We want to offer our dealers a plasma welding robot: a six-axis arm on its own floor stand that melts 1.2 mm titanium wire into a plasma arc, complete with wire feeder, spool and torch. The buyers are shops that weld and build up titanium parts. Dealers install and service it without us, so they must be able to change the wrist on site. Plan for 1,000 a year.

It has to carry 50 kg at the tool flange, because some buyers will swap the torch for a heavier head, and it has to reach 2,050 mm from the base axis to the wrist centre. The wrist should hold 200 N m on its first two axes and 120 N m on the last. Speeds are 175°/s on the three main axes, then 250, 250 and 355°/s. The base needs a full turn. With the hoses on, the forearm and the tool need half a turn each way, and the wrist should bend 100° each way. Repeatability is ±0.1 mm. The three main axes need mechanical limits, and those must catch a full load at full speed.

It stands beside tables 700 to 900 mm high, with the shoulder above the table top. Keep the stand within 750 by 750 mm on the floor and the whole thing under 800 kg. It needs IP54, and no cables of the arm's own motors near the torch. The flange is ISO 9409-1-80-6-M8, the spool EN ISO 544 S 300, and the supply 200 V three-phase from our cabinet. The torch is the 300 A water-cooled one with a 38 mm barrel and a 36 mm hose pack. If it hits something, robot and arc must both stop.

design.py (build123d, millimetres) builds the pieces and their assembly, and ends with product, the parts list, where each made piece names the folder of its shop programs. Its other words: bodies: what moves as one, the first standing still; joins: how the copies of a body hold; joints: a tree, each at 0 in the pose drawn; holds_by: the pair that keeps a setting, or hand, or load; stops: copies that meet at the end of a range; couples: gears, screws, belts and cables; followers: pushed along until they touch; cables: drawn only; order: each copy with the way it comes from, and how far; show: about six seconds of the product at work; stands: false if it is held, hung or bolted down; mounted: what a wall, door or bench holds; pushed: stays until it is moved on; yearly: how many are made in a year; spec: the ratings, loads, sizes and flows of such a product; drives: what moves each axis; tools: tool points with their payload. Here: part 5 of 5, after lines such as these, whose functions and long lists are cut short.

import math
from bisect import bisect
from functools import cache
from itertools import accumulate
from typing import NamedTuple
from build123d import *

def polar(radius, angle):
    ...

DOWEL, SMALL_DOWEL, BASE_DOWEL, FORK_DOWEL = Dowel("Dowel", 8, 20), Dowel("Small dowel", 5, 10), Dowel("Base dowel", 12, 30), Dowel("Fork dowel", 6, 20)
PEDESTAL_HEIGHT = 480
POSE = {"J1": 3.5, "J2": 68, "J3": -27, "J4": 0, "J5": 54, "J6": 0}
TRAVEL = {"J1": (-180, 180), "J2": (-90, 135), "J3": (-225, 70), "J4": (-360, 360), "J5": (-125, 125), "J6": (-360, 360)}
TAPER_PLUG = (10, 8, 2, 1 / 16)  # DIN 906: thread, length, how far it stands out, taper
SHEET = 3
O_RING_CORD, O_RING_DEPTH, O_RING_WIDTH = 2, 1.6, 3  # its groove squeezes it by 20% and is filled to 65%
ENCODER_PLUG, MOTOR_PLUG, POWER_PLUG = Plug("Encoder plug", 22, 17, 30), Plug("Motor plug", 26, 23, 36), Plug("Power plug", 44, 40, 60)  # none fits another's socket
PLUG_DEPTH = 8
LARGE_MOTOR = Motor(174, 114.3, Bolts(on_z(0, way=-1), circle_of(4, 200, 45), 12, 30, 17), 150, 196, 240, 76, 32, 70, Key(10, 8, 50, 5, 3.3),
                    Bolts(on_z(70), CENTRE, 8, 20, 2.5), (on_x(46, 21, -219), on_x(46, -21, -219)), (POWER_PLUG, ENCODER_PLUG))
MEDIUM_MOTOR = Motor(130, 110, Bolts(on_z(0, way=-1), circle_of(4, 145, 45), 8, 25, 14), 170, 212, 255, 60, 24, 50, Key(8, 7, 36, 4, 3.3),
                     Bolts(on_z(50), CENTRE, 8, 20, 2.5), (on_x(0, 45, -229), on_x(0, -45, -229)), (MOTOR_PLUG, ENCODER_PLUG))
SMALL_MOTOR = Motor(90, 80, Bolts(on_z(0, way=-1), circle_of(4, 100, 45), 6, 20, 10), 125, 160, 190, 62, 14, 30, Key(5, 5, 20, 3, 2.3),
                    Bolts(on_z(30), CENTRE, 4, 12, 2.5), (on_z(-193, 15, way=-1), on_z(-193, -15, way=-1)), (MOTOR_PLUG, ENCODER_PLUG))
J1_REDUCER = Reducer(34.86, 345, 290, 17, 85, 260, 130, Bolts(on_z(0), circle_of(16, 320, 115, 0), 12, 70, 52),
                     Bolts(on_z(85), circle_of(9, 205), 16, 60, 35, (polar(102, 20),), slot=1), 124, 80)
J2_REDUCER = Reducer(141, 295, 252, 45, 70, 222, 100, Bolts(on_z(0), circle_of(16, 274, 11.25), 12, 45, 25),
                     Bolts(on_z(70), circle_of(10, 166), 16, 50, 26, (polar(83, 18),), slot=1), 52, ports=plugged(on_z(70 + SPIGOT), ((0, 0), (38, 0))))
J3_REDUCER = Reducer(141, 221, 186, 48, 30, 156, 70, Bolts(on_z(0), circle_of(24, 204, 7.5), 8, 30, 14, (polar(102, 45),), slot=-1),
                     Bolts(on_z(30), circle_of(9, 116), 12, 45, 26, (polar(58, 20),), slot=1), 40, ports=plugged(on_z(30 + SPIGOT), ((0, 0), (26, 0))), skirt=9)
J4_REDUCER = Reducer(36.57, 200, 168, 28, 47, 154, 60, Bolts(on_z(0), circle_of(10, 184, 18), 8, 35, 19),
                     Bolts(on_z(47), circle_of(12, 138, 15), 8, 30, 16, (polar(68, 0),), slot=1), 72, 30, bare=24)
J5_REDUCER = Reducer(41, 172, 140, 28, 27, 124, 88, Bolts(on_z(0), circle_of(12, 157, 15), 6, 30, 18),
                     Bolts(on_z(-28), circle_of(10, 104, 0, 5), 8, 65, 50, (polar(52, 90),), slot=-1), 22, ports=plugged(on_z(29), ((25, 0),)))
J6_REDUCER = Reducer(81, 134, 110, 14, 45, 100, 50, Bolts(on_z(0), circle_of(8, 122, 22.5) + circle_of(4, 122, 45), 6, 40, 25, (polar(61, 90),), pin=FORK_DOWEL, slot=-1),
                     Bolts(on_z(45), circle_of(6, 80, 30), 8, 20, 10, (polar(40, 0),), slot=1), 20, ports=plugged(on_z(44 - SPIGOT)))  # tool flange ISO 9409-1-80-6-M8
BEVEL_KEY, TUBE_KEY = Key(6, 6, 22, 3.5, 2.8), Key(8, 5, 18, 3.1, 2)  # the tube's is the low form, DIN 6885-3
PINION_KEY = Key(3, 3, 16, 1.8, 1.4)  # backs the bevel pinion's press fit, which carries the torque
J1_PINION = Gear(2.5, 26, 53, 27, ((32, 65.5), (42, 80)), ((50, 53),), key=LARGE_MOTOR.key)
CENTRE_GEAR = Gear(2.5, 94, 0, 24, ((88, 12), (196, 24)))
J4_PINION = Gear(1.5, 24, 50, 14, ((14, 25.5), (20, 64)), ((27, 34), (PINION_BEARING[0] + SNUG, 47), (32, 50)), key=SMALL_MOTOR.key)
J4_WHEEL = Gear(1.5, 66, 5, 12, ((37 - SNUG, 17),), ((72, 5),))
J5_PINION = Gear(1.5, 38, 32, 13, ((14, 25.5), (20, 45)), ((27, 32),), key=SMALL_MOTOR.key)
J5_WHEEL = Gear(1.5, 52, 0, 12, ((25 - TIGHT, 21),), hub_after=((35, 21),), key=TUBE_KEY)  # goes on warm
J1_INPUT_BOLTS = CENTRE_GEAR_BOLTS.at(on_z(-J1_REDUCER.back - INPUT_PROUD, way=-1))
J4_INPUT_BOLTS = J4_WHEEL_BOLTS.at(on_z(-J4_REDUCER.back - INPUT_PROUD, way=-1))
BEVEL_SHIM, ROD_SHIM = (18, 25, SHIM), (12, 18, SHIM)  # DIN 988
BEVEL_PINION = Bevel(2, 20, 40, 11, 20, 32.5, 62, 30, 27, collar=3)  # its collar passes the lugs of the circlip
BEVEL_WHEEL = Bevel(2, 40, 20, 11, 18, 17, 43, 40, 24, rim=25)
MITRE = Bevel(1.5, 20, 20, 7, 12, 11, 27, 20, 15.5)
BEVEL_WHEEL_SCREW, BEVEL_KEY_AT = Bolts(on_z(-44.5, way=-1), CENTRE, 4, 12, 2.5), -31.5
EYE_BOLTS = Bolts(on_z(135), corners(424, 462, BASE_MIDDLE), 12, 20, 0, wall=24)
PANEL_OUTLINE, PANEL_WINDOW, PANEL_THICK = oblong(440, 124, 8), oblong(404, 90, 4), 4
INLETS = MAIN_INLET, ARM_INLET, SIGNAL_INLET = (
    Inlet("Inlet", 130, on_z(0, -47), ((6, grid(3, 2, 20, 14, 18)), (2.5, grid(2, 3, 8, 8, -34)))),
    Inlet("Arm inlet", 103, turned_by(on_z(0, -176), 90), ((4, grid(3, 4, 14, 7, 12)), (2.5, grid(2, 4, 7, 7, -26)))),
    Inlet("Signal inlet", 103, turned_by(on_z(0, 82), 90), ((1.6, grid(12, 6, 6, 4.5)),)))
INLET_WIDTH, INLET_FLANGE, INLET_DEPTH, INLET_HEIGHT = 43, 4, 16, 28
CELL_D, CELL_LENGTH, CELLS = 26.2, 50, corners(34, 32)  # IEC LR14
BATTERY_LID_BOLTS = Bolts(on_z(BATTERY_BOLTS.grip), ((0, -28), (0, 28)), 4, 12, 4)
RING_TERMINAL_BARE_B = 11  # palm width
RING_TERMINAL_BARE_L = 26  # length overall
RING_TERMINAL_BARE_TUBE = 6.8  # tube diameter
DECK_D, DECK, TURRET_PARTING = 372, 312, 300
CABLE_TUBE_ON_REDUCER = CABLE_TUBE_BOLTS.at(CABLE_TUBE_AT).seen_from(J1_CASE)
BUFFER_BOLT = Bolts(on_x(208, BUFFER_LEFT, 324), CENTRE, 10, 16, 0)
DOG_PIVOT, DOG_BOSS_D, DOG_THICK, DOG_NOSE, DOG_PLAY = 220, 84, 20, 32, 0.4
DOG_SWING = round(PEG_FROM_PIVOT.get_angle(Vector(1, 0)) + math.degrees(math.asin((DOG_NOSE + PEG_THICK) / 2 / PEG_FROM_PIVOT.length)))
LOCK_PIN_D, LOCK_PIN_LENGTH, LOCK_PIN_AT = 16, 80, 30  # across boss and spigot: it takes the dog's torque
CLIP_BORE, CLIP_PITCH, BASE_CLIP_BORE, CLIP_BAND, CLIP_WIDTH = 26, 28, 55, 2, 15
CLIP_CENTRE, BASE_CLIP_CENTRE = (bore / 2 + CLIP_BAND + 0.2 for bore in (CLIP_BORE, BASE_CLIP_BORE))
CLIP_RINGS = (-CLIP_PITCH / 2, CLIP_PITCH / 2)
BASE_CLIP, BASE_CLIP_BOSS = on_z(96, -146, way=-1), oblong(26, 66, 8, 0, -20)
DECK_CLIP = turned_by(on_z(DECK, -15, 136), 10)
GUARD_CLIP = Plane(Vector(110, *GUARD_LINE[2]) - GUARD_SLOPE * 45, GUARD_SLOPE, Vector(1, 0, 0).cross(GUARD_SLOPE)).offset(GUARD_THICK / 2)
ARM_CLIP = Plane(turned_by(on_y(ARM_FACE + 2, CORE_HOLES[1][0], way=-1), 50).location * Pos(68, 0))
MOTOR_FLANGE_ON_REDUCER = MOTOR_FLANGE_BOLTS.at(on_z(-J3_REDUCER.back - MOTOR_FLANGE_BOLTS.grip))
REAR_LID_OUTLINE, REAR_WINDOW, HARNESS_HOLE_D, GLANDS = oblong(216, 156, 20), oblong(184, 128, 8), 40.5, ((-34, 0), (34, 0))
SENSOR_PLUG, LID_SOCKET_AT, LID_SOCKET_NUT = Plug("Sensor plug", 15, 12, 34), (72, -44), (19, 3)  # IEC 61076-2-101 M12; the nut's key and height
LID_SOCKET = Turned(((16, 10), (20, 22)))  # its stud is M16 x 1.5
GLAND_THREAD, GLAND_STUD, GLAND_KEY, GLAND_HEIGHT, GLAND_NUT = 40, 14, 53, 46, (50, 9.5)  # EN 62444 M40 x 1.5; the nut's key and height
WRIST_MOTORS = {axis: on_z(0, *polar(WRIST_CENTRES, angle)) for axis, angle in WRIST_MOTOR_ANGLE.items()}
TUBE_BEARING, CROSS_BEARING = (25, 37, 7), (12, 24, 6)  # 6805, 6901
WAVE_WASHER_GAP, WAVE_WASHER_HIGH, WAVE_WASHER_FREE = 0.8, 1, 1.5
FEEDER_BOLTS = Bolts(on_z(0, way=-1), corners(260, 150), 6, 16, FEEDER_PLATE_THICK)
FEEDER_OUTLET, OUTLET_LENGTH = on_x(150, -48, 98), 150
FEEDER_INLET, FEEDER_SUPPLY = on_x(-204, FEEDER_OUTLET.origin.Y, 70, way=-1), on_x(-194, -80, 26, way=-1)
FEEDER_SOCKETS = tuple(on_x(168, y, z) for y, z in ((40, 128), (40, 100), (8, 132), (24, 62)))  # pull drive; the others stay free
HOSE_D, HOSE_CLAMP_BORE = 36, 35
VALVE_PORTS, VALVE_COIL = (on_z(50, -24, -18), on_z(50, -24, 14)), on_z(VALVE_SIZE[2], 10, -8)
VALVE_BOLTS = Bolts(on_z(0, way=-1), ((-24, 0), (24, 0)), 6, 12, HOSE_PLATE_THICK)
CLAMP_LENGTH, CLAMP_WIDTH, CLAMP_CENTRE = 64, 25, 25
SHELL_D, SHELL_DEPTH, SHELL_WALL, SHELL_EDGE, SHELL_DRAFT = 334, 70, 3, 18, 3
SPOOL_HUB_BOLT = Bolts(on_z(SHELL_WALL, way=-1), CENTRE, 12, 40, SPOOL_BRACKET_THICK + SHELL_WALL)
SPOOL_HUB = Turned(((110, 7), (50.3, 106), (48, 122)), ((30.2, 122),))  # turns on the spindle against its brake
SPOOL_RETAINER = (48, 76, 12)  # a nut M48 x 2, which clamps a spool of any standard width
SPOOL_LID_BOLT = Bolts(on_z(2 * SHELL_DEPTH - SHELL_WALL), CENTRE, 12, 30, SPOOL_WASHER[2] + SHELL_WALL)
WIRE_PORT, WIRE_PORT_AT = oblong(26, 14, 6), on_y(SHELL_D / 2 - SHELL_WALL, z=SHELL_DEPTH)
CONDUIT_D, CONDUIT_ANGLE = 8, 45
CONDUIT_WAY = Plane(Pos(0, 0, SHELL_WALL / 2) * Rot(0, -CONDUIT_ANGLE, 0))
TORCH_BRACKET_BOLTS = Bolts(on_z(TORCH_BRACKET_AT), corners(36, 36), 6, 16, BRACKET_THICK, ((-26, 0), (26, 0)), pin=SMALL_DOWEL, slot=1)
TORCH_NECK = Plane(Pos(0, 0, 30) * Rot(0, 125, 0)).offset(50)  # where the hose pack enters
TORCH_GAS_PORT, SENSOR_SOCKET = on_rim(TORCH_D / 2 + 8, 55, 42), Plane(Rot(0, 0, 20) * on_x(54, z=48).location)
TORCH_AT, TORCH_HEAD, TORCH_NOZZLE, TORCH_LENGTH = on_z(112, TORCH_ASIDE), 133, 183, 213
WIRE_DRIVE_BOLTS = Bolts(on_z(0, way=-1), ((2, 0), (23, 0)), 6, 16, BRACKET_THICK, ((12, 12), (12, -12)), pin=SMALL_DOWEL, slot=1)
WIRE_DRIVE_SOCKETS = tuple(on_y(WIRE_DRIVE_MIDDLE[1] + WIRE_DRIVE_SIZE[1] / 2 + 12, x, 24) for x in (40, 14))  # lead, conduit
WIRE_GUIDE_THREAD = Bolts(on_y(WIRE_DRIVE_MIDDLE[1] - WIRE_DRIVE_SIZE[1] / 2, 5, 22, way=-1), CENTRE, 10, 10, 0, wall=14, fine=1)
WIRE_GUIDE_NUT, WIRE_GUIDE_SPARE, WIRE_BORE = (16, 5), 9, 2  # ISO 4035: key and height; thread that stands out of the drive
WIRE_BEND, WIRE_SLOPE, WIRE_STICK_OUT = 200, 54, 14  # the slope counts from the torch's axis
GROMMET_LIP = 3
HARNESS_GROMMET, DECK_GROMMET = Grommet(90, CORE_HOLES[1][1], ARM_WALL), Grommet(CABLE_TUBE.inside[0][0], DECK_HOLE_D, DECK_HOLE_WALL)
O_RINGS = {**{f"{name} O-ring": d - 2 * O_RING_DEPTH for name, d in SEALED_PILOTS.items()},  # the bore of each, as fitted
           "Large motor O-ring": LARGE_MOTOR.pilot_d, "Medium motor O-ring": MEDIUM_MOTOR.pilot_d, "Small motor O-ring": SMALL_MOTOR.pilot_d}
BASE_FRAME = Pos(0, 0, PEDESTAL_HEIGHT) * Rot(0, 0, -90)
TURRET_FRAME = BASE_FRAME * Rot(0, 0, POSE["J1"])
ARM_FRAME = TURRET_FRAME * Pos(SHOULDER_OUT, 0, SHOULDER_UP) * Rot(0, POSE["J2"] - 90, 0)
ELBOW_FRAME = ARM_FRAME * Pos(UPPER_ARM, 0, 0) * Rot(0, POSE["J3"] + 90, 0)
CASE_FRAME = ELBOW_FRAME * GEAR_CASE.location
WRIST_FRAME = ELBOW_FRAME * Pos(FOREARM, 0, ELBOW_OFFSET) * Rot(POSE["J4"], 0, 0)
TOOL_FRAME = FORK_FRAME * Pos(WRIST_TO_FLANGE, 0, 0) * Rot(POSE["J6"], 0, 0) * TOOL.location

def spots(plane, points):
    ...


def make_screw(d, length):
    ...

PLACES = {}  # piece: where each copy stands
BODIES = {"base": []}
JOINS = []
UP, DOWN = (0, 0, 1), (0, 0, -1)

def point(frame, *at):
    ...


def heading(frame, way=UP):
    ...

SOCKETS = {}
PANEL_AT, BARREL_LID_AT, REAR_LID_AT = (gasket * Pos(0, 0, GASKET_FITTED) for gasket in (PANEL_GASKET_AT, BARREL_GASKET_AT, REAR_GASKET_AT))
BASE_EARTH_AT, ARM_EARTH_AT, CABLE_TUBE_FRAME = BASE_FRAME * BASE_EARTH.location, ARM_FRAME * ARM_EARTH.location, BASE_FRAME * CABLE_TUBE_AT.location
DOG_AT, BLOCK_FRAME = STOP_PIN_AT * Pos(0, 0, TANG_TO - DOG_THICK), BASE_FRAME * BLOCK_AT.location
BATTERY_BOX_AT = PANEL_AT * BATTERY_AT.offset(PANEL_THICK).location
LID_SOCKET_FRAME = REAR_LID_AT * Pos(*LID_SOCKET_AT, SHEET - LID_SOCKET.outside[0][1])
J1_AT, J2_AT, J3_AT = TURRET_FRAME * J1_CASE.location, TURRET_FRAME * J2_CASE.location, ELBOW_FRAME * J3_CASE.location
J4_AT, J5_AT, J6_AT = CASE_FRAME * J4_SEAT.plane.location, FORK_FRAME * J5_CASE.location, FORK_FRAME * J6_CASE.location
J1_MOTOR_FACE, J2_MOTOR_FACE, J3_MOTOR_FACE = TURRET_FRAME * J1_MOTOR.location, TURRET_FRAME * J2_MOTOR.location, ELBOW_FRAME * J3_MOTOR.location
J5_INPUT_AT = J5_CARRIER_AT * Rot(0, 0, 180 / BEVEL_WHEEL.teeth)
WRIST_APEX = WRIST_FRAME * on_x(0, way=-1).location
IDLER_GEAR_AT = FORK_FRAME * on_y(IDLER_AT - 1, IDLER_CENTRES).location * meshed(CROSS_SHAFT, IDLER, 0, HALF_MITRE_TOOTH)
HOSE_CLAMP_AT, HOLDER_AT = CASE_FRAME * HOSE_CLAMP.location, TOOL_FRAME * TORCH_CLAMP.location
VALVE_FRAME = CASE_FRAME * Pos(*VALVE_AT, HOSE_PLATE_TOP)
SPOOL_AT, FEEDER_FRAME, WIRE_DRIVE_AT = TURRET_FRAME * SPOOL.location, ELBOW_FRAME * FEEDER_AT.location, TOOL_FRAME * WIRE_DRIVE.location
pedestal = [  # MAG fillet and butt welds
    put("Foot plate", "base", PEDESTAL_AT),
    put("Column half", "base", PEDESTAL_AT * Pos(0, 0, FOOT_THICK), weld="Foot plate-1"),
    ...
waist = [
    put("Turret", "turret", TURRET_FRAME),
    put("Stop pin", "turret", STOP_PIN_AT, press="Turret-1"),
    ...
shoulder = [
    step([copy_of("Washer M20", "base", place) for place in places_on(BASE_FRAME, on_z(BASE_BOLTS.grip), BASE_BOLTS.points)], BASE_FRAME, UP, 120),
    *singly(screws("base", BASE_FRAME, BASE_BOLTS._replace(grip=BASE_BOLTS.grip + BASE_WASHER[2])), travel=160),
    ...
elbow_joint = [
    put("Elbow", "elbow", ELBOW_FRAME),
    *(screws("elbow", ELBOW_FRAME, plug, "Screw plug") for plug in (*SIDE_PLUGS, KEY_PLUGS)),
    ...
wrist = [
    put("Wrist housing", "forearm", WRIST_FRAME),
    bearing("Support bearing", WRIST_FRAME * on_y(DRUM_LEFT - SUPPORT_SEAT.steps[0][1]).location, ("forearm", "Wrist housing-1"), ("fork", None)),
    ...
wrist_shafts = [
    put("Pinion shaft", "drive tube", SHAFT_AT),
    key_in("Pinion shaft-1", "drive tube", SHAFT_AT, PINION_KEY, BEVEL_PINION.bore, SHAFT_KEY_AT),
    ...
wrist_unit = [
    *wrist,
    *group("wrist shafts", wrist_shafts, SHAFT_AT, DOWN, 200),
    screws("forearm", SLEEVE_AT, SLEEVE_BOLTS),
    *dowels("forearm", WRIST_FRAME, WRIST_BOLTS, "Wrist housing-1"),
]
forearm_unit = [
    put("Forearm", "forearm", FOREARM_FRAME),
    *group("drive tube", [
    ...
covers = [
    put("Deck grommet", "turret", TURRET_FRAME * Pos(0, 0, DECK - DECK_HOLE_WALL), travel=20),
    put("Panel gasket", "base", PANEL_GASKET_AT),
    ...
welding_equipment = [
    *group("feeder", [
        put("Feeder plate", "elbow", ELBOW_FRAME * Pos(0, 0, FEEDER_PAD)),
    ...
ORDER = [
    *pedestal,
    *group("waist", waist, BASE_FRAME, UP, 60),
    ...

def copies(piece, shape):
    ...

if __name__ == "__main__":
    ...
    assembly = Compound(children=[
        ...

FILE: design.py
        *copies("Screw M8x20", make_screw(8, 20)),  # Screw M8x20
        *copies("Screw M8x25", make_screw(8, 25)),  # Screw M8x25
        *copies("Screw M8x30", make_screw(8, 30)),  # Screw M8x30
        *copies("Screw M8x35", make_screw(8, 35)),  # Screw M8x35
        *copies("Screw M8x40", make_screw(8, 40)),  # Screw M8x40
        *copies("Screw M8x45", make_screw(8, 45)),  # Screw M8x45
        *copies("Screw M8x65", make_screw(8, 65)),  # Screw M8x65
        *copies("Screw M12x25", make_screw(12, 25)),  # Screw M12x25
        *copies("Screw M12x30", make_screw(12, 30)),  # Screw M12x30
        PLACES["Screw M12x40"][0] * make_screw(12, 40),  # Screw M12x40-1
        *copies("Screw M12x45", make_screw(12, 45)),  # Screw M12x45
        *copies("Screw M12x70", make_screw(12, 70)),  # Screw M12x70
        *copies("Screw M16x50", make_screw(16, 50)),  # Screw M16x50
        *copies("Screw M16x60", make_screw(16, 60)),  # Screw M16x60
        *copies("Screw M20x60", make_screw(20, 60)),  # Screw M20x60
    ])


# ---------------------------------------------------------------- pieces, joints and cables of the product

YELLOW, DARK, PALE, BLACK = "#d6d828 paint", "#3c423c paint", "#9fb5a8 paint", "black paint"
IRON, ALLOY, MILD, GEAR_STEEL = "ductile iron", "aluminium A356", "mild steel S235", "case-hardening steel 16MnCr5"
MADE = {
    (MILD, PALE): ("Foot plate", "Column half", "Top plate"),
    (IRON, DARK): ("Base",),
    (IRON, YELLOW): ("Turret", "Upper arm"),
    (ALLOY, YELLOW): ("Motor hood", "Elbow", "Gear case", "Forearm", "Wrist housing", "Fork", "Cheek cover"),
    (MILD, DARK): ("Connector panel",),
    (MILD, YELLOW): ("Harness guard", "Arm lid", "Barrel lid", "Rear lid", "Hose plate"),
    (MILD, BLACK): ("Feeder plate",),
    ("structural steel S355", BLACK): ("Spool bracket",),
    ("structural steel S355", DARK): ("Stop block", "Stop peg"),
    ("wear steel 450 HB", YELLOW): ("Stop dog",),
    ("alloy steel 42CrMo4", YELLOW): ("Stop pin",),
    (MILD, "zinc steel"): ("Torch bracket",),
    ("stainless steel 304", "steel"): ("Sleeve shim", "Quill shim", "J6 shim"),
    (GEAR_STEEL, "ground steel"): ("J1 pinion", "Centre gear", "J4 pinion", "J4 wheel", "J5 pinion", "J5 wheel", "J6 pinion", "J6 wheel", "Cross shaft", "Idler", "Idler pin",
                                   "Pinion shaft", "Mitre shaft"),
    ("steel C45", "blackened steel"): ("Cable tube", "Quill", "Bearing sleeve", "Pinion support"),
    ("steel C45", YELLOW): ("Arm stop", "Elbow stop"),
    ("steel C45", "ground steel"): ("Drive rod", "Tube coupling", "Rod coupling"),
    ("hardened shaft steel", "ground steel"): ("Drive tube",),
    ("aluminium 6061-T6", "aluminium"): ("Motor flange", "Tool adapter", "Torch holder"),
    ("ABS", "#34383a plastic"): ("Spool shell",),
    ("rubber", "black rubber"): ("Panel gasket", "Barrel gasket", "Rear gasket"),  # NBR, 60 Shore A
}


def tapped(*joints):
    return [{"male": False, "d": bolts.d, "pitch": bolts.pitch, "from": spot.origin, "to": spot.offset(-bolts.tap_depth).origin} for bolts in joints for spot in spots(bolts.face, bolts.points)]


def thread(male, d, pitch, start, end):
    return [{"male": male, "d": d, "pitch": pitch, "from": [0, 0, start], "to": [0, 0, end]}]


def stud(d, pitch, length):
    return thread(True, d, pitch, 0, -length)


def unit(name, grams, finish="ground steel", material="steel C45", threads=()):
    return {"bought": name, "grams": grams, "finish": finish, "material": material, "threads": list(threads)}


def rubber(name, grams):
    return unit(name, grams, "black rubber", "rubber FKM")


def motor_pieces(size, motor, name, stator, rotor, brake):
    sockets = [{"male": False, "d": plug.thread, "pitch": 1, "from": socket.origin, "to": socket.offset(-PLUG_DEPTH - 2).origin} for socket, plug in zip(motor.sockets, motor.plugs)]
    name = f"AC servo motor 200 V {name}, IP67, with shaft seal, 90 V spring brake and absolute encoder"
    return {f"{size} motor stator": unit(name, stator, BLACK), f"{size} motor rotor": unit(name, rotor, threads=tapped(motor.end_screw)),
            f"{size} motor brake": unit(name, brake, "blackened steel"), f"{size} motor encoder": unit(name, 250, "#c0281e paint", "aluminium A380", sockets),
            f"{size} motor encoder board": unit(name, 15, "#1c6b3a plastic", "FR4")}


def reducer_pieces(axis, reducer, rated, grams, case=(), carrier=(), shaft=(), finish="blackened steel"):
    name = f"{'hollow ' if reducer.bore else ''}cycloidal reducer {reducer.ratio}:1, {rated} N m, with main bearings and output seal"
    ports = [reducer.ports] if reducer.ports else []
    return {f"{axis} reducer case": unit(name, grams[0], "blackened steel", threads=tapped(*case)),
            f"{axis} reducer carrier": unit(name, grams[1], finish, threads=tapped(*carrier, *ports)),
            f"{axis} reducer input": unit(name, grams[2], threads=tapped(*shaft))}


PIECES = {
    **{name: {"folder": name.lower().replace(" ", "_"), "material": material, "finish": finish} for (material, finish), names in MADE.items() for name in names},
    **motor_pieces("Large", LARGE_MOTOR, "5.5 kW, stall 30 N m, peak 90 N m, 4200 rpm", 14500, 6000, 4200),
    **motor_pieces("Medium", MEDIUM_MOTOR, "2.7 kW, stall 12 N m, peak 46 N m, 4200 rpm", 8300, 3400, 2200),
    **motor_pieces("Small", SMALL_MOTOR, "1 kW, stall 4 N m, peak 8.8 N m, 5000 rpm", 2900, 1100, 1000),
    **reducer_pieces("J1", J1_REDUCER, 1960, (22000, 31000, 2500), carrier=(J1_REDUCER.carrier, CABLE_TUBE_ON_REDUCER), shaft=(J1_INPUT_BOLTS,)),
    **reducer_pieces("J2", J2_REDUCER, 3720, (13000, 30000, 1000), carrier=(J2_REDUCER.carrier,)),
    **reducer_pieces("J3", J3_REDUCER, 1225, (5500, 9000, 500), (MOTOR_FLANGE_ON_REDUCER,), (J3_REDUCER.carrier,)),
    **reducer_pieces("J4", J4_REDUCER, 400, (3200, 7000, 1100), carrier=(J4_REDUCER.carrier,), shaft=(J4_INPUT_BOLTS,), finish=YELLOW),
    **reducer_pieces("J5", J5_REDUCER, 410, (2200, 4000, 200), shaft=(BEVEL_WHEEL_SCREW,)),
    **reducer_pieces("J6", J6_REDUCER, 245, (1400, 2500, 100), carrier=(J6_REDUCER.carrier,)),
    "Bevel pinion": unit("ground bevel gear, module 2, 20 teeth, bore 20 with keyway 3", 115),
    "Bevel wheel": unit("ground bevel gear, module 2, 40 teeth, bore 18 with keyway 6", 390),
    "Mitre gear": unit("ground mitre gear, module 1.5, 20 teeth, bore 12 with cross hole 3", 38),
    **{f"Tube bearing {side} ring": {"bought": "BEARING 6805"} for side in ("outer", "inner")},
    **{f"Cross bearing {side} ring": {"bought": "BEARING 6901"} for side in ("outer", "inner")},
    **{f"Support bearing {side} ring": unit("ball bearing 6807, 35 x 47 x 7", 14, material="bearing steel 100Cr6") for side in ("outer", "inner")},
    **{f"Needle bearing {part}": unit("drawn cup needle bearing HK1210, 12 x 16 x 10", grams, material="bearing steel 100Cr6") for part, grams in (("cup", 2.53), ("needles", 2.07))},
    **{f"Pinion bearing {side} ring": unit("ball bearing 6806, 30 x 42 x 7", 12, material="bearing steel 100Cr6") for side in ("outer", "inner")},
    **{f"Nose bearing {side} ring": unit("ball bearing 6907 2RS, 35 x 55 x 10", 37, material="bearing steel 100Cr6") for side in ("outer", "inner")},
    **{name: unit("shim ring DIN 988 {} x {} x {}".format(*size), grams, "steel", "spring steel") for name, size, grams in (("Bevel shim", BEVEL_SHIM, 0.9), ("Rod shim", ROD_SHIM, 0.6))},
    **{f"Thrust bearing {side} washer": unit("thrust ball bearing F12-21M, 12 x 21 x 5", grams, material="bearing steel 100Cr6") for side, grams in (("shaft", 2.3), ("housing", 3.7))},
    "Wave washer": {**unit(f"wave spring washer 12 x 18 x 0.2, {WAVE_WASHER_FREE} free, for 12 mm shaft, 25 N", 0.2, "blackened steel", "spring steel"), "flexible": True},
    "Cable tube seal": rubber("rotary shaft seal 70 x 90 x 10, type A, FKM", 45),
    "Quill seal": rubber("rotary shaft seal 35 x 47 x 7, type A, FKM", 12),
    "Tube seal": rubber("rotary shaft seal 25 x 35 x 7, type A, FKM", 8),
    "Clamp half": unit("half of a hose clamp DIN 3015, 36 mm", 24, "black plastic", "PP"),
    "Harness clip": unit(f"rubber-lined twin cable clip DIN 3016, 2 x {CLIP_BORE} x {CLIP_WIDTH}", 36, "zinc steel", MILD),
    "Base clip": unit(f"rubber-lined cable clip DIN 3016, {BASE_CLIP_BORE} x {CLIP_WIDTH}", 28, "zinc steel", MILD),
    "Harness grommet": unit("split rubber grommet {} x {} x {}".format(*HARNESS_GROMMET), 36, "black rubber", "rubber NBR"),
    "Conduit grommet": unit(f"oval rubber grommet with a {CONDUIT_ANGLE} degree neck for {CONDUIT_D} mm, wall {SHELL_WALL}", 6, "black rubber", "rubber NBR"),
    "Deck grommet": unit("split polyurethane grommet {} x {} x {}".format(*DECK_GROMMET), 17, "black rubber", "rubber PU"),
    "Sensor socket": unit("panel socket M12, 4 contacts, 60 V, IP67, with M16 x 1.5 stud", 22, "steel", "brass C360",
                          thread(True, LID_SOCKET.outside[0][0], 1.5, LID_SOCKET.outside[0][1], 0) + thread(False, SENSOR_PLUG.thread, 1, LID_SOCKET.length, LID_SOCKET.length - PLUG_DEPTH - 2)),
    "Socket nut": unit("lock nut M16 x 1.5 for panel socket", 2.8, "steel", "brass C360", thread(False, LID_SOCKET.outside[0][0], 1.5, 0, LID_SOCKET_NUT[1])),
    "Sensor plug": unit("keyed circular signal plug M12, 4 contacts, 60 V, IP67", 20, BLACK, "zinc", stud(SENSOR_PLUG.thread, 1, PLUG_DEPTH)),
    "Harness gland": unit("cable gland M40 x 1.5 with strain relief, cable 22 to 32 mm, nylon, IP68", 62, "black plastic", "PA6", stud(GLAND_THREAD, 1.5, GLAND_STUD)),
    "Gland nut": unit("lock nut M40 x 1.5 for cable gland, nylon", 10, "black plastic", "PA6", thread(False, GLAND_THREAD, 1.5, 0, GLAND_NUT[1])),
    **{name: rubber(f"O-ring {math.floor(bore)} x {O_RING_CORD}, FKM", round(0.019 * bore, 1)) for name, bore in O_RINGS.items()},
    "Earth terminal": unit("bare ring terminal 10 mm2, M6", 3.6, "tin", "copper, tinned"),
    "Serrated washer": unit("serrated lock washer DIN 6798 A 6.4", 0.4, "zinc steel", "spring steel"),
    "Spacer": unit("steel spacer 8.4 x 16 x 4", 4.5, "zinc steel"),
    "Buffer": unit("polyurethane buffer 60 x 40, 90 Shore A, with M10 stud", 190, "black rubber", "rubber PU", stud(10, 1.5, BUFFER_BOLT.length)),
    "Stop bush": unit("polyurethane bush 30 x 50 x 22, 90 Shore A", 34, "black rubber", "rubber PU"),
    **{name: {**unit(bought, grams, "blackened steel", "spring steel"), "flexible": True} for name, bought, grams in (
        ("Circlip 12", "shaft circlip DIN 471 12 x 1", 0.5), ("Circlip 25", "shaft circlip DIN 471 25 x 1.2", 1.8),
        ("Circlip 30", "shaft circlip DIN 471 30 x 1.5", 3.3), ("Bore circlip 37", "bore circlip DIN 472 37 x 1.5", 3.7))},
    **{f"Key {key.width}x{key.length}": unit(f"parallel key DIN6885 A {key.width} x {key.height} x {key.length}", round(key.width * key.height * key.length * 0.0075, 1))
       for key in (LARGE_MOTOR.key, MEDIUM_MOTOR.key, SMALL_MOTOR.key, BEVEL_KEY, TUBE_KEY, PINION_KEY)},
    # Screws are class 12.9 and, but for the earth screw and those in plastics, go in with medium thread locker.
    # On and in aluminium, which the foundry delivers as T6, they are tightened to 2.5 N m (M4), 9 N m (M6) and 22 N m (M8): 230 MPa under an M8 head.
    **{name: {"bought": "ISO4762 " + name.split()[1], "finish": "blackened steel"} for name in PLACES if name.startswith("Screw M")},
    "Set screw": {"bought": "ISO4026 M6x8", "finish": "blackened steel"},
    "Lock nut M6": {"bought": "ISO7040 M6"},
    "Lock nut M10": {"bought": "ISO4035 M10x1"},
    "Washer M12": {"bought": "ISO7089 M12"},
    "Washer M20": {"bought": "ISO7089 M20"},
    **{piece: {"bought": f"ISO2338 {d}x{length}"} for piece, d, length in (DOWEL, SMALL_DOWEL, BASE_DOWEL, FORK_DOWEL)},
    "Spring pin": unit("slotted spring pin ISO 8752 3 x 20", 0.8, "blackened steel", "spring steel"),
    "Lock pin": unit(f"slotted spring pin ISO 8752 {LOCK_PIN_D} x {LOCK_PIN_LENGTH}", 74, "blackened steel", "spring steel"),
    "Washer M30": unit("plain washer ISO 7089 M30", 53, "zinc steel", MILD),
    "Large end washer": unit("shaft end washer 8.4 x 36 x 2", 15),
    "Small end washer": unit("shaft end washer 4.3 x 18 x 2", 4),
    "Bevel end washer": unit("shaft end washer 4.3 x 22 x 2", 6),
    "Eye bolt": unit("eye bolt DIN580 M12", 180, "zinc steel", threads=stud(12, 1.75, EYE_BOLTS.length)),
    "Screw plug": unit("screw plug DIN908 M10x1 with seal", 7, "blackened steel", MILD, stud(10, 1, 8)),
    "Taper plug": unit("taper screw plug DIN906 M10x1, coated with thread sealant", 3, "blackened steel", MILD, stud(TAPER_PLUG[0], 1, TAPER_PLUG[1] - TAPER_PLUG[2])),
    "Encoder plug": unit("keyed circular signal plug M17, 8 contacts, 60 V, IP67", 45, BLACK, "zinc", stud(ENCODER_PLUG.thread, 1, PLUG_DEPTH)),
    "Motor plug": unit("keyed circular power plug M23, 630 V, 30 A, 3 contacts, earth and brake pair, IP67", 80, BLACK, "zinc", stud(MOTOR_PLUG.thread, 1, PLUG_DEPTH)),
    "Power plug": unit("keyed circular power plug M40, 630 V, 92 A through two contacts a phase, earth and brake pair, IP67", 320, BLACK, "zinc", stud(POWER_PLUG.thread, 1, PLUG_DEPTH)),
    "Inlet": unit("heavy-duty panel connector 24 B with gasket, 690 V, 100 A: 6 power contacts, 6 of 16 A and earth", 520, "#7c8184 paint", "aluminium A380"),
    "Arm inlet": unit("heavy-duty panel connector 16 B with gasket, 690 V, 40 A: 12 power contacts, 8 of 16 A and earth", 310, "#7c8184 paint", "aluminium A380"),
    "Signal inlet": unit("heavy-duty panel connector 16 B with gasket, 250 V, 10 A: 72 contacts and earth", 290, "#7c8184 paint", "aluminium A380"),
    "Battery box": unit("panel battery case for four LR14 cells, 6 V", 110, "black plastic", "ABS", tapped(BATTERY_LID_BOLTS)),
    "Battery lid": unit("contact lid of the panel battery case", 25, "black plastic", "ABS"),
    "Cell": unit("alkaline cell LR14, 1.5 V", 68, "zinc steel"),
    "Wire feeder": unit("four-roll robot wire feeder, 42 V, 0.5 to 11 m/min, on insulating feet", 7500, "#2a2d2e plastic", "PC-ABS", tapped(FEEDER_BOLTS)),
    "Gas valve": unit("solenoid valve block for shielding gas, 24 V", 450, BLACK, "aluminium 6061-T6", tapped(VALVE_BOLTS)),
    **{f"Spool {part}": unit("spool hub for S 300, with drive pin and adjustable friction brake", grams, "black plastic", "PA6-GF30", threads) for part, grams, threads in (
        ("spindle", 200, tapped(SPOOL_HUB_BOLT, SPOOL_LID_BOLT)), ("hub", 220, thread(True, SPOOL_RETAINER[0], 2, SPOOL_HUB.outside[1][1], SPOOL_HUB.length)))},
    "Spool retainer": unit("retaining nut M48 x 2 for spool hub", 45, "black plastic", "PA6-GF30", thread(False, SPOOL_RETAINER[0], 2, 0, SPOOL_RETAINER[2])),
    "Wire spool": unit("spool S 300 of titanium wire 1.2 mm", 7000, "steel", "titanium grade 2"),

    "Collision sensor": unit("insulating torch collision sensor that gives way at 20 N m, with switch, 24 V", 950, "#4a4e50 paint", "aluminium 6061-T6", tapped(TORCH_BRACKET_BOLTS)),
    **{f"Torch {part}": unit("water-cooled machine plasma torch, 300 A", grams, finish, material)
       for part, grams, finish, material in (("body", 600, "brass", "brass C360"), ("head", 160, "#8e2a22 paint", "copper"), ("nozzle", 70, "#303030 paint", "copper"))},
    "Wire drive": unit("pull drive for cold wire, 42 V", 1100, BLACK, "aluminium 6061-T6", tapped(WIRE_DRIVE_BOLTS, WIRE_GUIDE_THREAD)),
    "Wire guide": unit(f"curved cold wire guide, R {WIRE_BEND}, with PTFE liner and tip for 1.2 mm", 260, "brass", "brass C360", thread(True, 10, 1, WIRE_GUIDE_SPARE, -WIRE_GUIDE_THREAD.length)),
}


def hinge(name, on, moves, place, way=UP):
    joint = {"name": name, "type": "hinge", "on": on, "moves": moves, "at": place.position, "axis": heading(place, way)}
    return {**joint, "range": [end - POSE[name] for end in TRAVEL[name]]} if name in TRAVEL else joint


def geared(follows, drive, follower, driver, ratio=-1):
    return {"follows": follows, "drive": drive, "ratio": ratio, "between": [follower, driver]}


def reduced(follows, axis, ratio):
    return {"follows": follows, "drive": axis, "ratio": ratio, "between": [f"{axis} reducer input-1", f"{axis} reducer carrier-1"], "unit": True}


FORE, AFT, LEFT = (1, 0, 0), (-1, 0, 0), (0, 1, 0)


def run(link, frame, *stations):
    """Stations of a cable on one link, each x, y, z and the way that the cable goes."""
    return [[link, point(frame, *at), heading(frame, way)] for *at, way in stations]


def into(link, socket, at=0):
    return run(link, socket, (0, 0, at, DOWN))


def out_of(link, socket):
    return run(link, socket, (0, 0, 0, UP))


def beside(stations, radius, angle):
    """One strand of a bundle that follows these stations."""
    strand, side = [], stations[0][2].cross(heading(BASE_FRAME, LEFT))
    for (link, at, way), (*_, before) in zip(stations, (stations[0], *stations)):
        side = (side - (before + way) * (side.dot(way) / (1 + before.dot(way)))).normalized()
        u, v = polar(radius, angle)
        strand.append([link, at + side * u + way.cross(side) * v, way])
    return strand


def s_bend(before, after):
    """The stations between two runs that lie side by side; where they lie far apart, a straight runs across."""
    (link, start, way), (_, end, _) = before[-1], after[0]
    chord, half = (end - start).normalized(), (end - start).dot(way) / 2
    aside = end - start - way * 2 * half
    if aside.length > 2 * half + 1:
        corner = (way + aside.normalized()) * half
        return [[link, at, aside.normalized()] for at in (start + corner, end - corner)]
    return [[link, (start + end) / 2, chord * (2 * chord.dot(way)) - way]]


def cable(d, *runs, finish="black rubber"):
    return {"d": d, "finish": finish, "through": [station for stations in runs for station in stations]}


def through_waist(x, y):
    """Through the base's clip and up the hollow J1, at this place in the bundle."""
    clip = BASE_CLIP.offset(BASE_CLIP_CENTRE).origin
    return [*run("base", BASE_FRAME, *((along, y, clip.Z - x, FORE) for along in (clip.X - CLIP_WIDTH / 2, -WAIST_BEND)), (x, y, clip.Z + WAIST_BEND, UP)),
            *run("turret", TURRET_FRAME, (x, y, DECK + GROMMET_LIP, UP))]


def through_clip(link, frame, clip, sleeve):
    return run(link, frame * clip.location, (0, CLIP_RINGS[sleeve], CLIP_CENTRE, FORE))


def behind(inlet, u, v=0, way=DOWN):
    return run("base", PANEL_AT * inlet.at.location, (u, v, PANEL_THICK - INLET_DEPTH, way))


def to_terminal(link, place):
    return run(link, place, (RING_TERMINAL_BARE_L - RING_TERMINAL_BARE_B / 2, 0, RING_TERMINAL_BARE_TUBE / 2, AFT))


# The harness is of torsion cable, good for 180 degrees a metre, and no bend is under three diameters. All cables pass J1 loose and greased and fill
# 44% of its way; from the base's clip they run a metre or more, in an arch behind the J2 motor, before a clip or plug holds them
WAIST_BEND, ENCODER_CABLE_D, THIN_CABLE_D = 80, 6, 5
POWER_CABLE_D = {"J1": 20, "J2": 20, "J3": 14.5, "J4": 11.5, "J5": 11.5, "J6": 11.5}  # over four cores, brake pair, screen and jacket
WAIST_PLACES = {"J1": ((-1, -17.5), (13, -16)), "J2": ((-1, 17.5), (13, 16))}  # power, encoder
TURRET_CABLES = {  # from the deck to the plugs: power, encoder
    "J1": (((27, -23, 469, (-0.29, 0.24, 1)), (-77, 25, 602, (-1, 0.34, 0.57)), (-251, 11, 617, (-0.83, -1, -0.47)), (-263, -55, 587, (0.37, -1, -0.43))),
           ((33, -5, 482, (-0.24, -0.01, 1)), (-98, 10, 616, (-1, 0.19, 0.27)), (-250, -73, 593, (0.15, -1, -0.36)))),
    "J2": (((-4, 35, 449, (-0.13, -0.01, 1)), (-19, 0, 626, (-0.05, -0.5, 1)), (-50, -91, 722, (-0.52, -1, 0.11)), (-55, -211, 650, (0.64, -0.51, -1))),
           ((17, 16, 434, (-0.11, -0.16, 1)), (-6, -13, 614, (-0.15, -0.39, 1)), (-29, -105, 698, (-0.19, -1, 0.1)), (-8, -228, 611, (0.54, -0.18, -1)))),
}
# From the deck's clip the cables of J3 to J6 lie in two wear sleeves, each 60% full: up the guard, slantwise into the shoulder's mouth,
# along the inside of the upper arm, where they twist with J2, and in a loop to the glands in the elbow's rear
SLEEVE_RUNS = {
    "arch": (((-30, 0, 449, (-0.71, 0.01, 1)), (-145, 2, 486, (-1, 0.09, -0.33)), (-215, 55, 393, (0.1, 0.73, -1)), (-134, 120, 327, (1, 0.27, -0.04))),
             ((-2, 13, 444, (-0.55, 0.11, 1)), (-136, 25, 499, (-1, 0.12, -0.35)), (-204, 79, 404, (0.13, 0.76, -1)), (-125, 144, 340, (1, 0.26, -0.2)))),
    "guard": (((52, 155, 336, (1, 0.89, 0.31)), (101, 228, 370, (0.42, 1, 0.62))),
              ((30, 171, 335, (1, 0.82, 0.4)), (72, 228, 372, (0.51, 1, 0.82)))),
    "shoulder": (((-5, 299, -15, (1, -0.39, 0.64)), (102, 238, 7, (1, -0.34, -0.04))),
                 ((-28, 296, 1, (1, -0.48, 0.66)), (86, 242, 34, (1, -0.28, 0)))),
    "arm": (((270, 208, -14, (1, -0.06, -0.24)), (430, 205, -52, (1, 0, 0)), (523, 204, -42, (1, -0.32, 0.23)), (590, 154, -11, (0.91, -0.88, 1))),
            ((276, 208, 14, (1, -0.06, -0.24)), (430, 205, -24, (1, 0, 0)), (504, 203, -18, (1, -0.27, 0.14)), (570, 158, 7, (0.93, -1, 0.96)))),
    "loop": (((675, 153, 226, (-0.25, 0.23, 1)), (606, 188, 552, (0.42, -0.33, 1)), (835, 40, 558, (0.83, -0.52, -1))),
             ((645, 161, 221, (-0.22, 0.38, 1)), (627, 227, 537, (0.64, -0.29, 1)), (849, 89, 534, (0.73, -0.51, -1)))),
}
STRANDS = {  # the sleeve, and the radius and angle in it
    "J3 power": (0, 4, 180), "earth": (0, 9.5, 97), "sensor": (0, 9.5, -97),
    **{f"{axis} encoder": (0, 9.5, 40 * k - 60) for k, axis in enumerate(("J3", *WRIST_MOTORS))},
    **{f"{axis} power": (1, 6.7, 60 + 120 * k) for k, axis in enumerate(WRIST_MOTORS)},
}
IN_ELBOW = {  # from the gland to the plugs: power, encoder
    "J3": (((-5, -69, 163, (0.68, -1, -0.94)), (35, -156, 84, (0.46, -1, -0.88))),
           ((-23, -72, 159, (0.33, -1, -0.94)), (-33, -146, 92, (-0.33, -1, -1)))),
}


def loose_part(sleeve):
    return [*through_waist(CLIP_BORE * (sleeve - 0.5), 0), *run("turret", TURRET_FRAME, *SLEEVE_RUNS["arch"][sleeve])]


def to_shoulder(sleeve):
    return [*through_clip("turret", TURRET_FRAME, DECK_CLIP, sleeve), *run("turret", TURRET_FRAME, *SLEEVE_RUNS["guard"][sleeve]),
            *through_clip("turret", TURRET_FRAME, GUARD_CLIP, sleeve)]


def sleeved_part(sleeve):
    return [*to_shoulder(sleeve), *run("upper arm", ARM_FRAME, *SLEEVE_RUNS["shoulder"][sleeve], *SLEEVE_RUNS["arm"][sleeve]),
            *through_clip("upper arm", ARM_FRAME, ARM_CLIP, sleeve), *run("upper arm", ARM_FRAME, *SLEEVE_RUNS["loop"][sleeve]),  # 1.25 and 1.17 m long, for the forearm folded right back
            *run("elbow", REAR_LID_AT, *((*GLANDS[sleeve], SHEET + z, DOWN) for z in (GLAND_HEIGHT, -GLAND_STUD)))]


def strand(name, part=sleeved_part):
    sleeve, *place = STRANDS[name]
    return beside([*loose_part(sleeve), *part(sleeve)], *place)


def joined(before, after):
    return [*before, *s_bend(before, after), *after]


def motor_cables():
    for k, axis in enumerate(("J1", "J2")):
        starts = behind(MAIN_INLET, 14 + 24 * k), behind(SIGNAL_INLET, 8 * k + 24, 8)
        for d, start, place, way, socket, plug in zip((POWER_CABLE_D[axis], ENCODER_CABLE_D), starts, WAIST_PLACES[axis], TURRET_CABLES[axis], SOCKETS[axis], LARGE_MOTOR.plugs):
            yield cable(d, joined(start, through_waist(*place)), run("turret", TURRET_FRAME, *way), into("turret", socket, plug.length))
    for k, axis in enumerate(("J3", *WRIST_MOTORS)):
        starts = behind(ARM_INLET, 15 * k - 16), behind(SIGNAL_INLET, 8 * k - 24, 8)
        for kind, d, start, way, socket, plug in zip(("power", "encoder"), (POWER_CABLE_D[axis], ENCODER_CABLE_D), starts, IN_ELBOW.get(axis, ((), ())), SOCKETS[axis], SMALL_MOTOR.plugs):
            laid_in, end = joined(start, strand(f"{axis} {kind}")), into("elbow", socket, plug.length)
            yield cable(d, laid_in, run("elbow", ELBOW_FRAME, *way) or s_bend(laid_in, end), end)


# The hose pack comes over the floor from the plasma power source; thinner leads are strapped to it.
HOSE_RISE = run("base", BASE_FRAME, (450, -520, 30 - PEDESTAL_HEIGHT, (1, 0.3, 0)), (900, -390, 30 - PEDESTAL_HEIGHT, (1, 0.25, 0)), (1200, -310, -170, (0.3, 0.17, 1)),
                (1250, -264, 150, (0, 0.15, 1)), (1250, -226, 520, (0, 0.07, 1)))
HOSE_DRAPE = [*run("elbow", CASE_FRAME, (-87, 102, 84, (0.72, 0.36, 0.6)), (-5, 108, 186, (0.62, -0.26, 0.7)), (72, 34, 285, (0.25, -0.55, 0.8))),
              *run("forearm", WRIST_FRAME, (-330, 72, -46, (1, -0.05, -0.15)), (-125, 92, -58, (1, 0.4, 0))),
              *run("flange", TOOL_FRAME, (131, -58, -98, (0.23, 0.5, 1)), (138, -15, 15, (-0.17, 0.26, 1)))]

# The wire's conduits, to the feeder and on to the pull drive, bend to R 180 at the least; the first is 2 m long for a span of 1.65 m at most.
CONDUITS = {
    "feeder": ((-78, -319, 1215, (-0.65, 0.67, 1)), (-116, -115, 1397, (0.29, 1, 0.59)), (506, 145, 1459, (1, -0.3, -0.07))),
    "drive": ((625, 108, 472, (1, 0.83, -0.3)), (995, 136, 340, (1, -0.37, -0.32)), (1101, 63, 258, (0.55, -0.82, -1))),
}

# The controller's cabinet holds the supplies and a six-axis servo amplifier; its three cables end at the base's inlets.
#   200 V three-phase, 12 kVA, behind the cabinet's 40 A breaker: one amplifier channel and one power cable for each motor.
#       J1, J2: 32 A, 82 A for a second; the inlet's six 100 A contacts, 10 mm2, 92 A plugs.
#       J3: 13 A, 30 A for a second, 4 mm2. J4 to J6: 7 A, 15 A, 1.5 mm2. The arm inlet's twelve 40 A contacts, 30 A plugs.
#   Earth: a core in each power cable earths its motor and the link that it is bolted to; base and upper arm each have a wire and a screw of their own.
#   90 V DC, fused at 3 A: one brake output, two 16 A contacts and a pair in the power cable for each motor; the brakes close without current.
#   5 V DC, 2 A: one serial input, seven contacts of the signal inlet and one screened cable for each encoder; four cells give them 6 V while the supply is off.
#   The stop buttons of cabinet and pendant open two contactors ahead of the amplifier, and drop the brakes.
#   24 V DC, 0.1 A, live while the cabinet is on: both channels of that chain run through the collision sensor's two closed contacts, by four contacts
#       of the signal inlet (46 of its 72 are used), a lead in the harness and the socket in the elbow's rear. A collision or a broken lead opens them.
#   The same two-channel chain opens two contactors in the plasma power source's mains: arc, pilot arc, both wire motors and the gas valve go dead.
# The plasma power source supplies the rest.
#   300 A, pilot arc, plasma gas and cooling water: hose pack to the torch; the current returns through the table's work lead.
#   42 V DC, 4 A: feeder lead, and from the feeder to the pull drive.
#   24 V DC, 0.5 A: gas valve lead.
CABLES = [
    *motor_cables(),
    cable(6, behind(MAIN_INLET, -50), to_terminal("base", BASE_EARTH_AT), finish="#8fb822 plastic"),
    cable(THIN_CABLE_D, joined(behind(ARM_INLET, -36), strand("earth", to_shoulder)), run("upper arm", ARM_FRAME, (-40, 250, 20, (0, -1, -0.6)), (-15, 200, 2, (0.5, -1, 0.1))),
          to_terminal("upper arm", ARM_EARTH_AT), finish="#8fb822 plastic"),
    cable(THIN_CABLE_D, joined(behind(SIGNAL_INLET, -32, 8), strand("sensor")), run("elbow", REAR_LID_AT, (-4, -24, -42, (1, -0.4, 0)), (44, -40, -36, (1, -0.1, 0.1))),
          out_of("elbow", LID_SOCKET_FRAME)),
    *(cable(CLIP_BORE, sleeved_part(sleeve)) for sleeve in (0, 1)),
    cable(4, run("base", BATTERY_BOX_AT, (0, 0, -CELL_LENGTH, DOWN), (0, 40, -80, LEFT)), behind(SIGNAL_INLET, 0, -10, UP)),
    cable(HOSE_D, HOSE_RISE, run("elbow", HOSE_CLAMP_AT, (0, -CLAMP_WIDTH / 2, CLAMP_CENTRE, LEFT), (0, CLAMP_WIDTH / 2, CLAMP_CENTRE, LEFT)), HOSE_DRAPE,
          into("flange", TOOL_FRAME * TORCH_AT.location * TORCH_NECK.location)),
    cable(10, beside(HOSE_RISE, 24, 90),  # feeder lead
          run("elbow", ELBOW_FRAME, (205, -290, 70, (-0.4, 0.4, 1)), (222, -160, 215, (-0.3, 0.4, 1)), (140, -150, 283, (-1, 0, 0.2)), (-225, -140, 225, (-1, 0, -0.1)), (-285, -126, 276, (0, 0.25, 1))),
          into("elbow", FEEDER_FRAME * FEEDER_SUPPLY.location)),
    cable(5, beside(HOSE_RISE, 22, 130), run("elbow", CASE_FRAME, (-290, -70, 150, (0.6, 1, 0)), (-200, -90, 150, (1, -0.8, -0.2))), into("elbow", VALVE_FRAME * VALVE_COIL.location)),
    cable(6, beside(HOSE_RISE, 22, 55), run("elbow", CASE_FRAME, (-270, -130, 140, (1, 0.3, -0.2))), into("elbow", VALVE_FRAME * VALVE_PORTS[0].location)),  # shielding gas
    cable(6, out_of("elbow", VALVE_FRAME * VALVE_PORTS[1].location), run("elbow", CASE_FRAME, (-186, 0, 116, (0.5, 1, 0))),
          beside(HOSE_DRAPE, 22, 0), into("flange", TOOL_FRAME * TORCH_AT.location * TORCH_GAS_PORT.location)),
    cable(6, out_of("elbow", FEEDER_FRAME * FEEDER_SOCKETS[0].location), run("elbow", ELBOW_FRAME, (240, 70, 394, (1, 0.3, -0.7)), (310, 70, 300, (1, 0, -0.6))),
          beside(HOSE_DRAPE, 22, 300)[2:-2], run("flange", TOOL_FRAME, (152, -30, -155, (0.1, 1, 0.3)), (95, 75, -118, (-1, 0.7, 0.5))),
          into("flange", WIRE_DRIVE_AT * WIRE_DRIVE_SOCKETS[0].location)),
    cable(THIN_CABLE_D, out_of("elbow", LID_SOCKET_FRAME * Pos(0, 0, LID_SOCKET.length + SENSOR_PLUG.length)),  # sensor lead
          run("elbow", ELBOW_FRAME, (-163, 76, 266, UP), (-132, 80, 296, FORE), (235, 80, 296, FORE), (306, 74, 290, (1, 0, -0.3))),
          beside(HOSE_DRAPE, 22, 280)[2:], into("flange", TOOL_FRAME * SENSOR_SOCKET.location)),
    cable(CONDUIT_D, run("turret", SPOOL_AT * WIRE_PORT_AT.location * CONDUIT_WAY.location, (0, 0, -10, UP), (0, 0, 26, UP)),
          run("turret", TURRET_FRAME, *CONDUITS["feeder"]), into("elbow", FEEDER_FRAME * FEEDER_INLET.location)),
    cable(CONDUIT_D, out_of("elbow", FEEDER_FRAME * FEEDER_OUTLET.offset(OUTLET_LENGTH).location),
          run("elbow", ELBOW_FRAME, *CONDUITS["drive"]), into("flange", WIRE_DRIVE_AT * WIRE_DRIVE_SOCKETS[1].location)),
]


def taught(angles, seconds, steady=False):
    return {"move": dict(zip(POSE, angles)), "seconds": seconds, "steady": steady}


SEAM = ((-23.3, -7.7, 16.1, 15.4, -2.5, -34.7), (-13.2, -11.7, 23.8, 19, -7.9, -28.2), (-2.5, -12.8, 26, 21.9, -11.2, -20.3), (8.1, -11.2, 22.8, 23.4, -12.2, -10.8))
SHOW = [
    taught((-23.3, -14.5, 17.7, 14.5, 2.5, -33.1), 0.8),
    taught(SEAM[0], 0.4),
    *(taught(angles, 0.8, True) for angles in SEAM[1:]),
    taught((25, -40, 15, -45, -126, 90), 1.3),
    taught((0, 0, 0, 0, 0, 0), 1.3),
]

product = {
    "name": "Six-axis plasma welding robot",
    "yearly": 1000,
    "pieces": PIECES,
    "bodies": BODIES,
    # Seals, spring pins, keys (P9) and dowels (m6) are tight by their own oversize, and are drawn at their nominal sizes
    "joins": JOINS,
    "joints": [
        hinge("J1", "base", "turret", J1_AT, DOWN),
        hinge("J2", "turret", "upper arm", J2_AT),
        hinge("J3", "upper arm", "elbow", J3_AT),
        hinge("J4", "elbow", "forearm", J4_AT),
        hinge("J5", "forearm", "fork", WRIST_FRAME, (0, 1, 0)),
        hinge("J6", "fork", "flange", J6_AT),
        hinge("J1 input", "turret", "J1 input", J1_AT, DOWN),
        hinge("J1 rotor", "turret", "J1 rotor", J1_MOTOR_FACE),
        hinge("J2 rotor", "turret", "J2 rotor", J2_MOTOR_FACE),
        hinge("J3 rotor", "elbow", "J3 rotor", J3_MOTOR_FACE),
        hinge("J4 input", "elbow", "J4 input", J4_AT),
        *(hinge(f"{axis} rotor", "elbow", f"{axis} rotor", CASE_FRAME * face.location) for axis, face in WRIST_MOTORS.items()),
        hinge("J5 input", "fork", "J5 input", J5_INPUT_AT, DOWN),
        hinge("drive tube", "forearm", "drive tube", WRIST_APEX * Pos(0, 0, BEVEL_PINION.back + TUBE_BEARING[2]), DOWN),
        hinge("drive rod", "forearm", "drive rod", WRIST_APEX * Pos(0, 0, MITRE.back + 6), DOWN),
        hinge("first cross shaft", "fork", "first cross shaft", PLACES["Quill"][0]),
        hinge("idler", "fork", "idler", IDLER_GEAR_AT),
        hinge("second cross shaft", "fork", "second cross shaft", PLACES["Quill"][1]),
        hinge("J6 input", "fork", "J6 input", J6_AT),
        {**hinge("spool", "turret", "spool", SPOOL_AT * Pos(0, 0, SHELL_DEPTH)), "holds_by": ["Spool hub-1", "Spool spindle-1"]},  # the feeder pulls it round against the hub's brake
        {**hinge("stop dog", "turret", "stop dog", DOG_AT * Pos(0, 0, DOG_THICK / 2), DOWN), "range": [-DOG_SWING, DOG_SWING]},
    ],
    "followers": [{"joint": "stop dog", "between": ["Stop dog-1", "Stop peg-1"], "pushed": True}],
    "stops": [{"joint": "stop dog", "at": way * DOG_SWING, "between": ["Stop dog-1", "Stop pin-1"]} for way in (-1, 1)],
    # The wrist is a differential: the J5 motor also turns with J4, and the J6 motor with J4 and J5. Each couple names its main drive only
    "couples": [
        reduced("J1 input", "J1", J1_REDUCER.ratio),
        geared("J1 rotor", "J1 input", "J1 pinion-1", "Centre gear-1", CENTRE_GEAR.teeth / J1_PINION.teeth),
        reduced("J2 rotor", "J2", J2_REDUCER.ratio),
        reduced("J3 rotor", "J3", -J3_REDUCER.ratio),
        reduced("J4 input", "J4", -J4_REDUCER.ratio),
        geared("J4 rotor", "J4 input", "J4 pinion-1", "J4 wheel-1", -J4_WHEEL.teeth / J4_PINION.teeth),
        reduced("J5 input", "J5", -J5_REDUCER.ratio),
        geared("drive tube", "J5 input", "Bevel pinion-1", "Bevel wheel-1", -BEVEL_WHEEL.teeth / BEVEL_PINION.teeth * (1 - 1 / J5_REDUCER.ratio)),  # the input is counted from the turning case
        geared("J5 rotor", "drive tube", "J5 pinion-1", "J5 wheel-1", -J5_WHEEL.teeth / J5_PINION.teeth),
        reduced("J6 input", "J6", J6_REDUCER.ratio),
        geared("second cross shaft", "J6 input", "Mitre gear-2", "Mitre gear-3"),
        geared("idler", "second cross shaft", "Idler-1", "Cross shaft-2"),
        geared("first cross shaft", "idler", "Cross shaft-1", "Idler-1"),
        geared("drive rod", "first cross shaft", "Mitre gear-4", "Mitre gear-1", 1),
        geared("J6 rotor", "drive rod", "J6 pinion-1", "J6 wheel-1"),
    ],
    # Each rating is the lesser of the reducer's and of the motor's torque through ratio and efficiency.
    "drives": [
        {"joint": "J1", "by": ["Large motor stator-1", "Large motor rotor-1"], "rated": 1960, "peak": 4900, "speed": 175, "brake": True},
        {"joint": "J2", "by": ["Large motor stator-2", "Large motor rotor-2"], "rated": 3590, "peak": 9300, "speed": 175, "brake": True},
        {"joint": "J3", "by": ["Medium motor stator-1", "Medium motor rotor-1"], "rated": 1225, "peak": 3060, "speed": 175, "brake": True},
        {"joint": "J4", "by": ["Small motor stator-1", "Small motor rotor-1"], "rated": 320, "peak": 700, "speed": 250, "brake": True},
        {"joint": "J5", "by": ["Small motor stator-2", "Small motor rotor-2"], "rated": 330, "peak": 720, "speed": 250, "brake": True, "with": "J4"},
        {"joint": "J6", "by": ["Small motor stator-3", "Small motor rotor-3"], "rated": 225, "peak": 500, "speed": 355, "brake": True, "with": "J5"},  # and with J4
    ],
    "tools": [{"on": "J6 reducer carrier-1", "at": TOOL_FRAME.position, "payload_kg": 50}],
    "cables": CABLES,
    "order": ORDER,  # the harness is threaded and the gears are greased before clips, plugs and covers are closed
    "show": SHOW,
    "stands": False,
    "mounted": ["Foot plate-1"],
    # Gears, motors and plugs are sealed each for itself; base and elbow are closed by gaskets, a grommet and glands. The open upper arm holds only the sleeved harness.
    # 560 kg of arm, and an estimated 135 kg of pedestal and 28 kg of welding equipment
    "spec": {"grams": 723000, "volts": 200, "ip": 54, "mates": [["J6 reducer carrier-1", "PCD 80"]],
             "loads": [{"on": "J6 reducer carrier-1", "newtons": 490, "way": DOWN, "at": TOOL_FRAME.position}]},
}
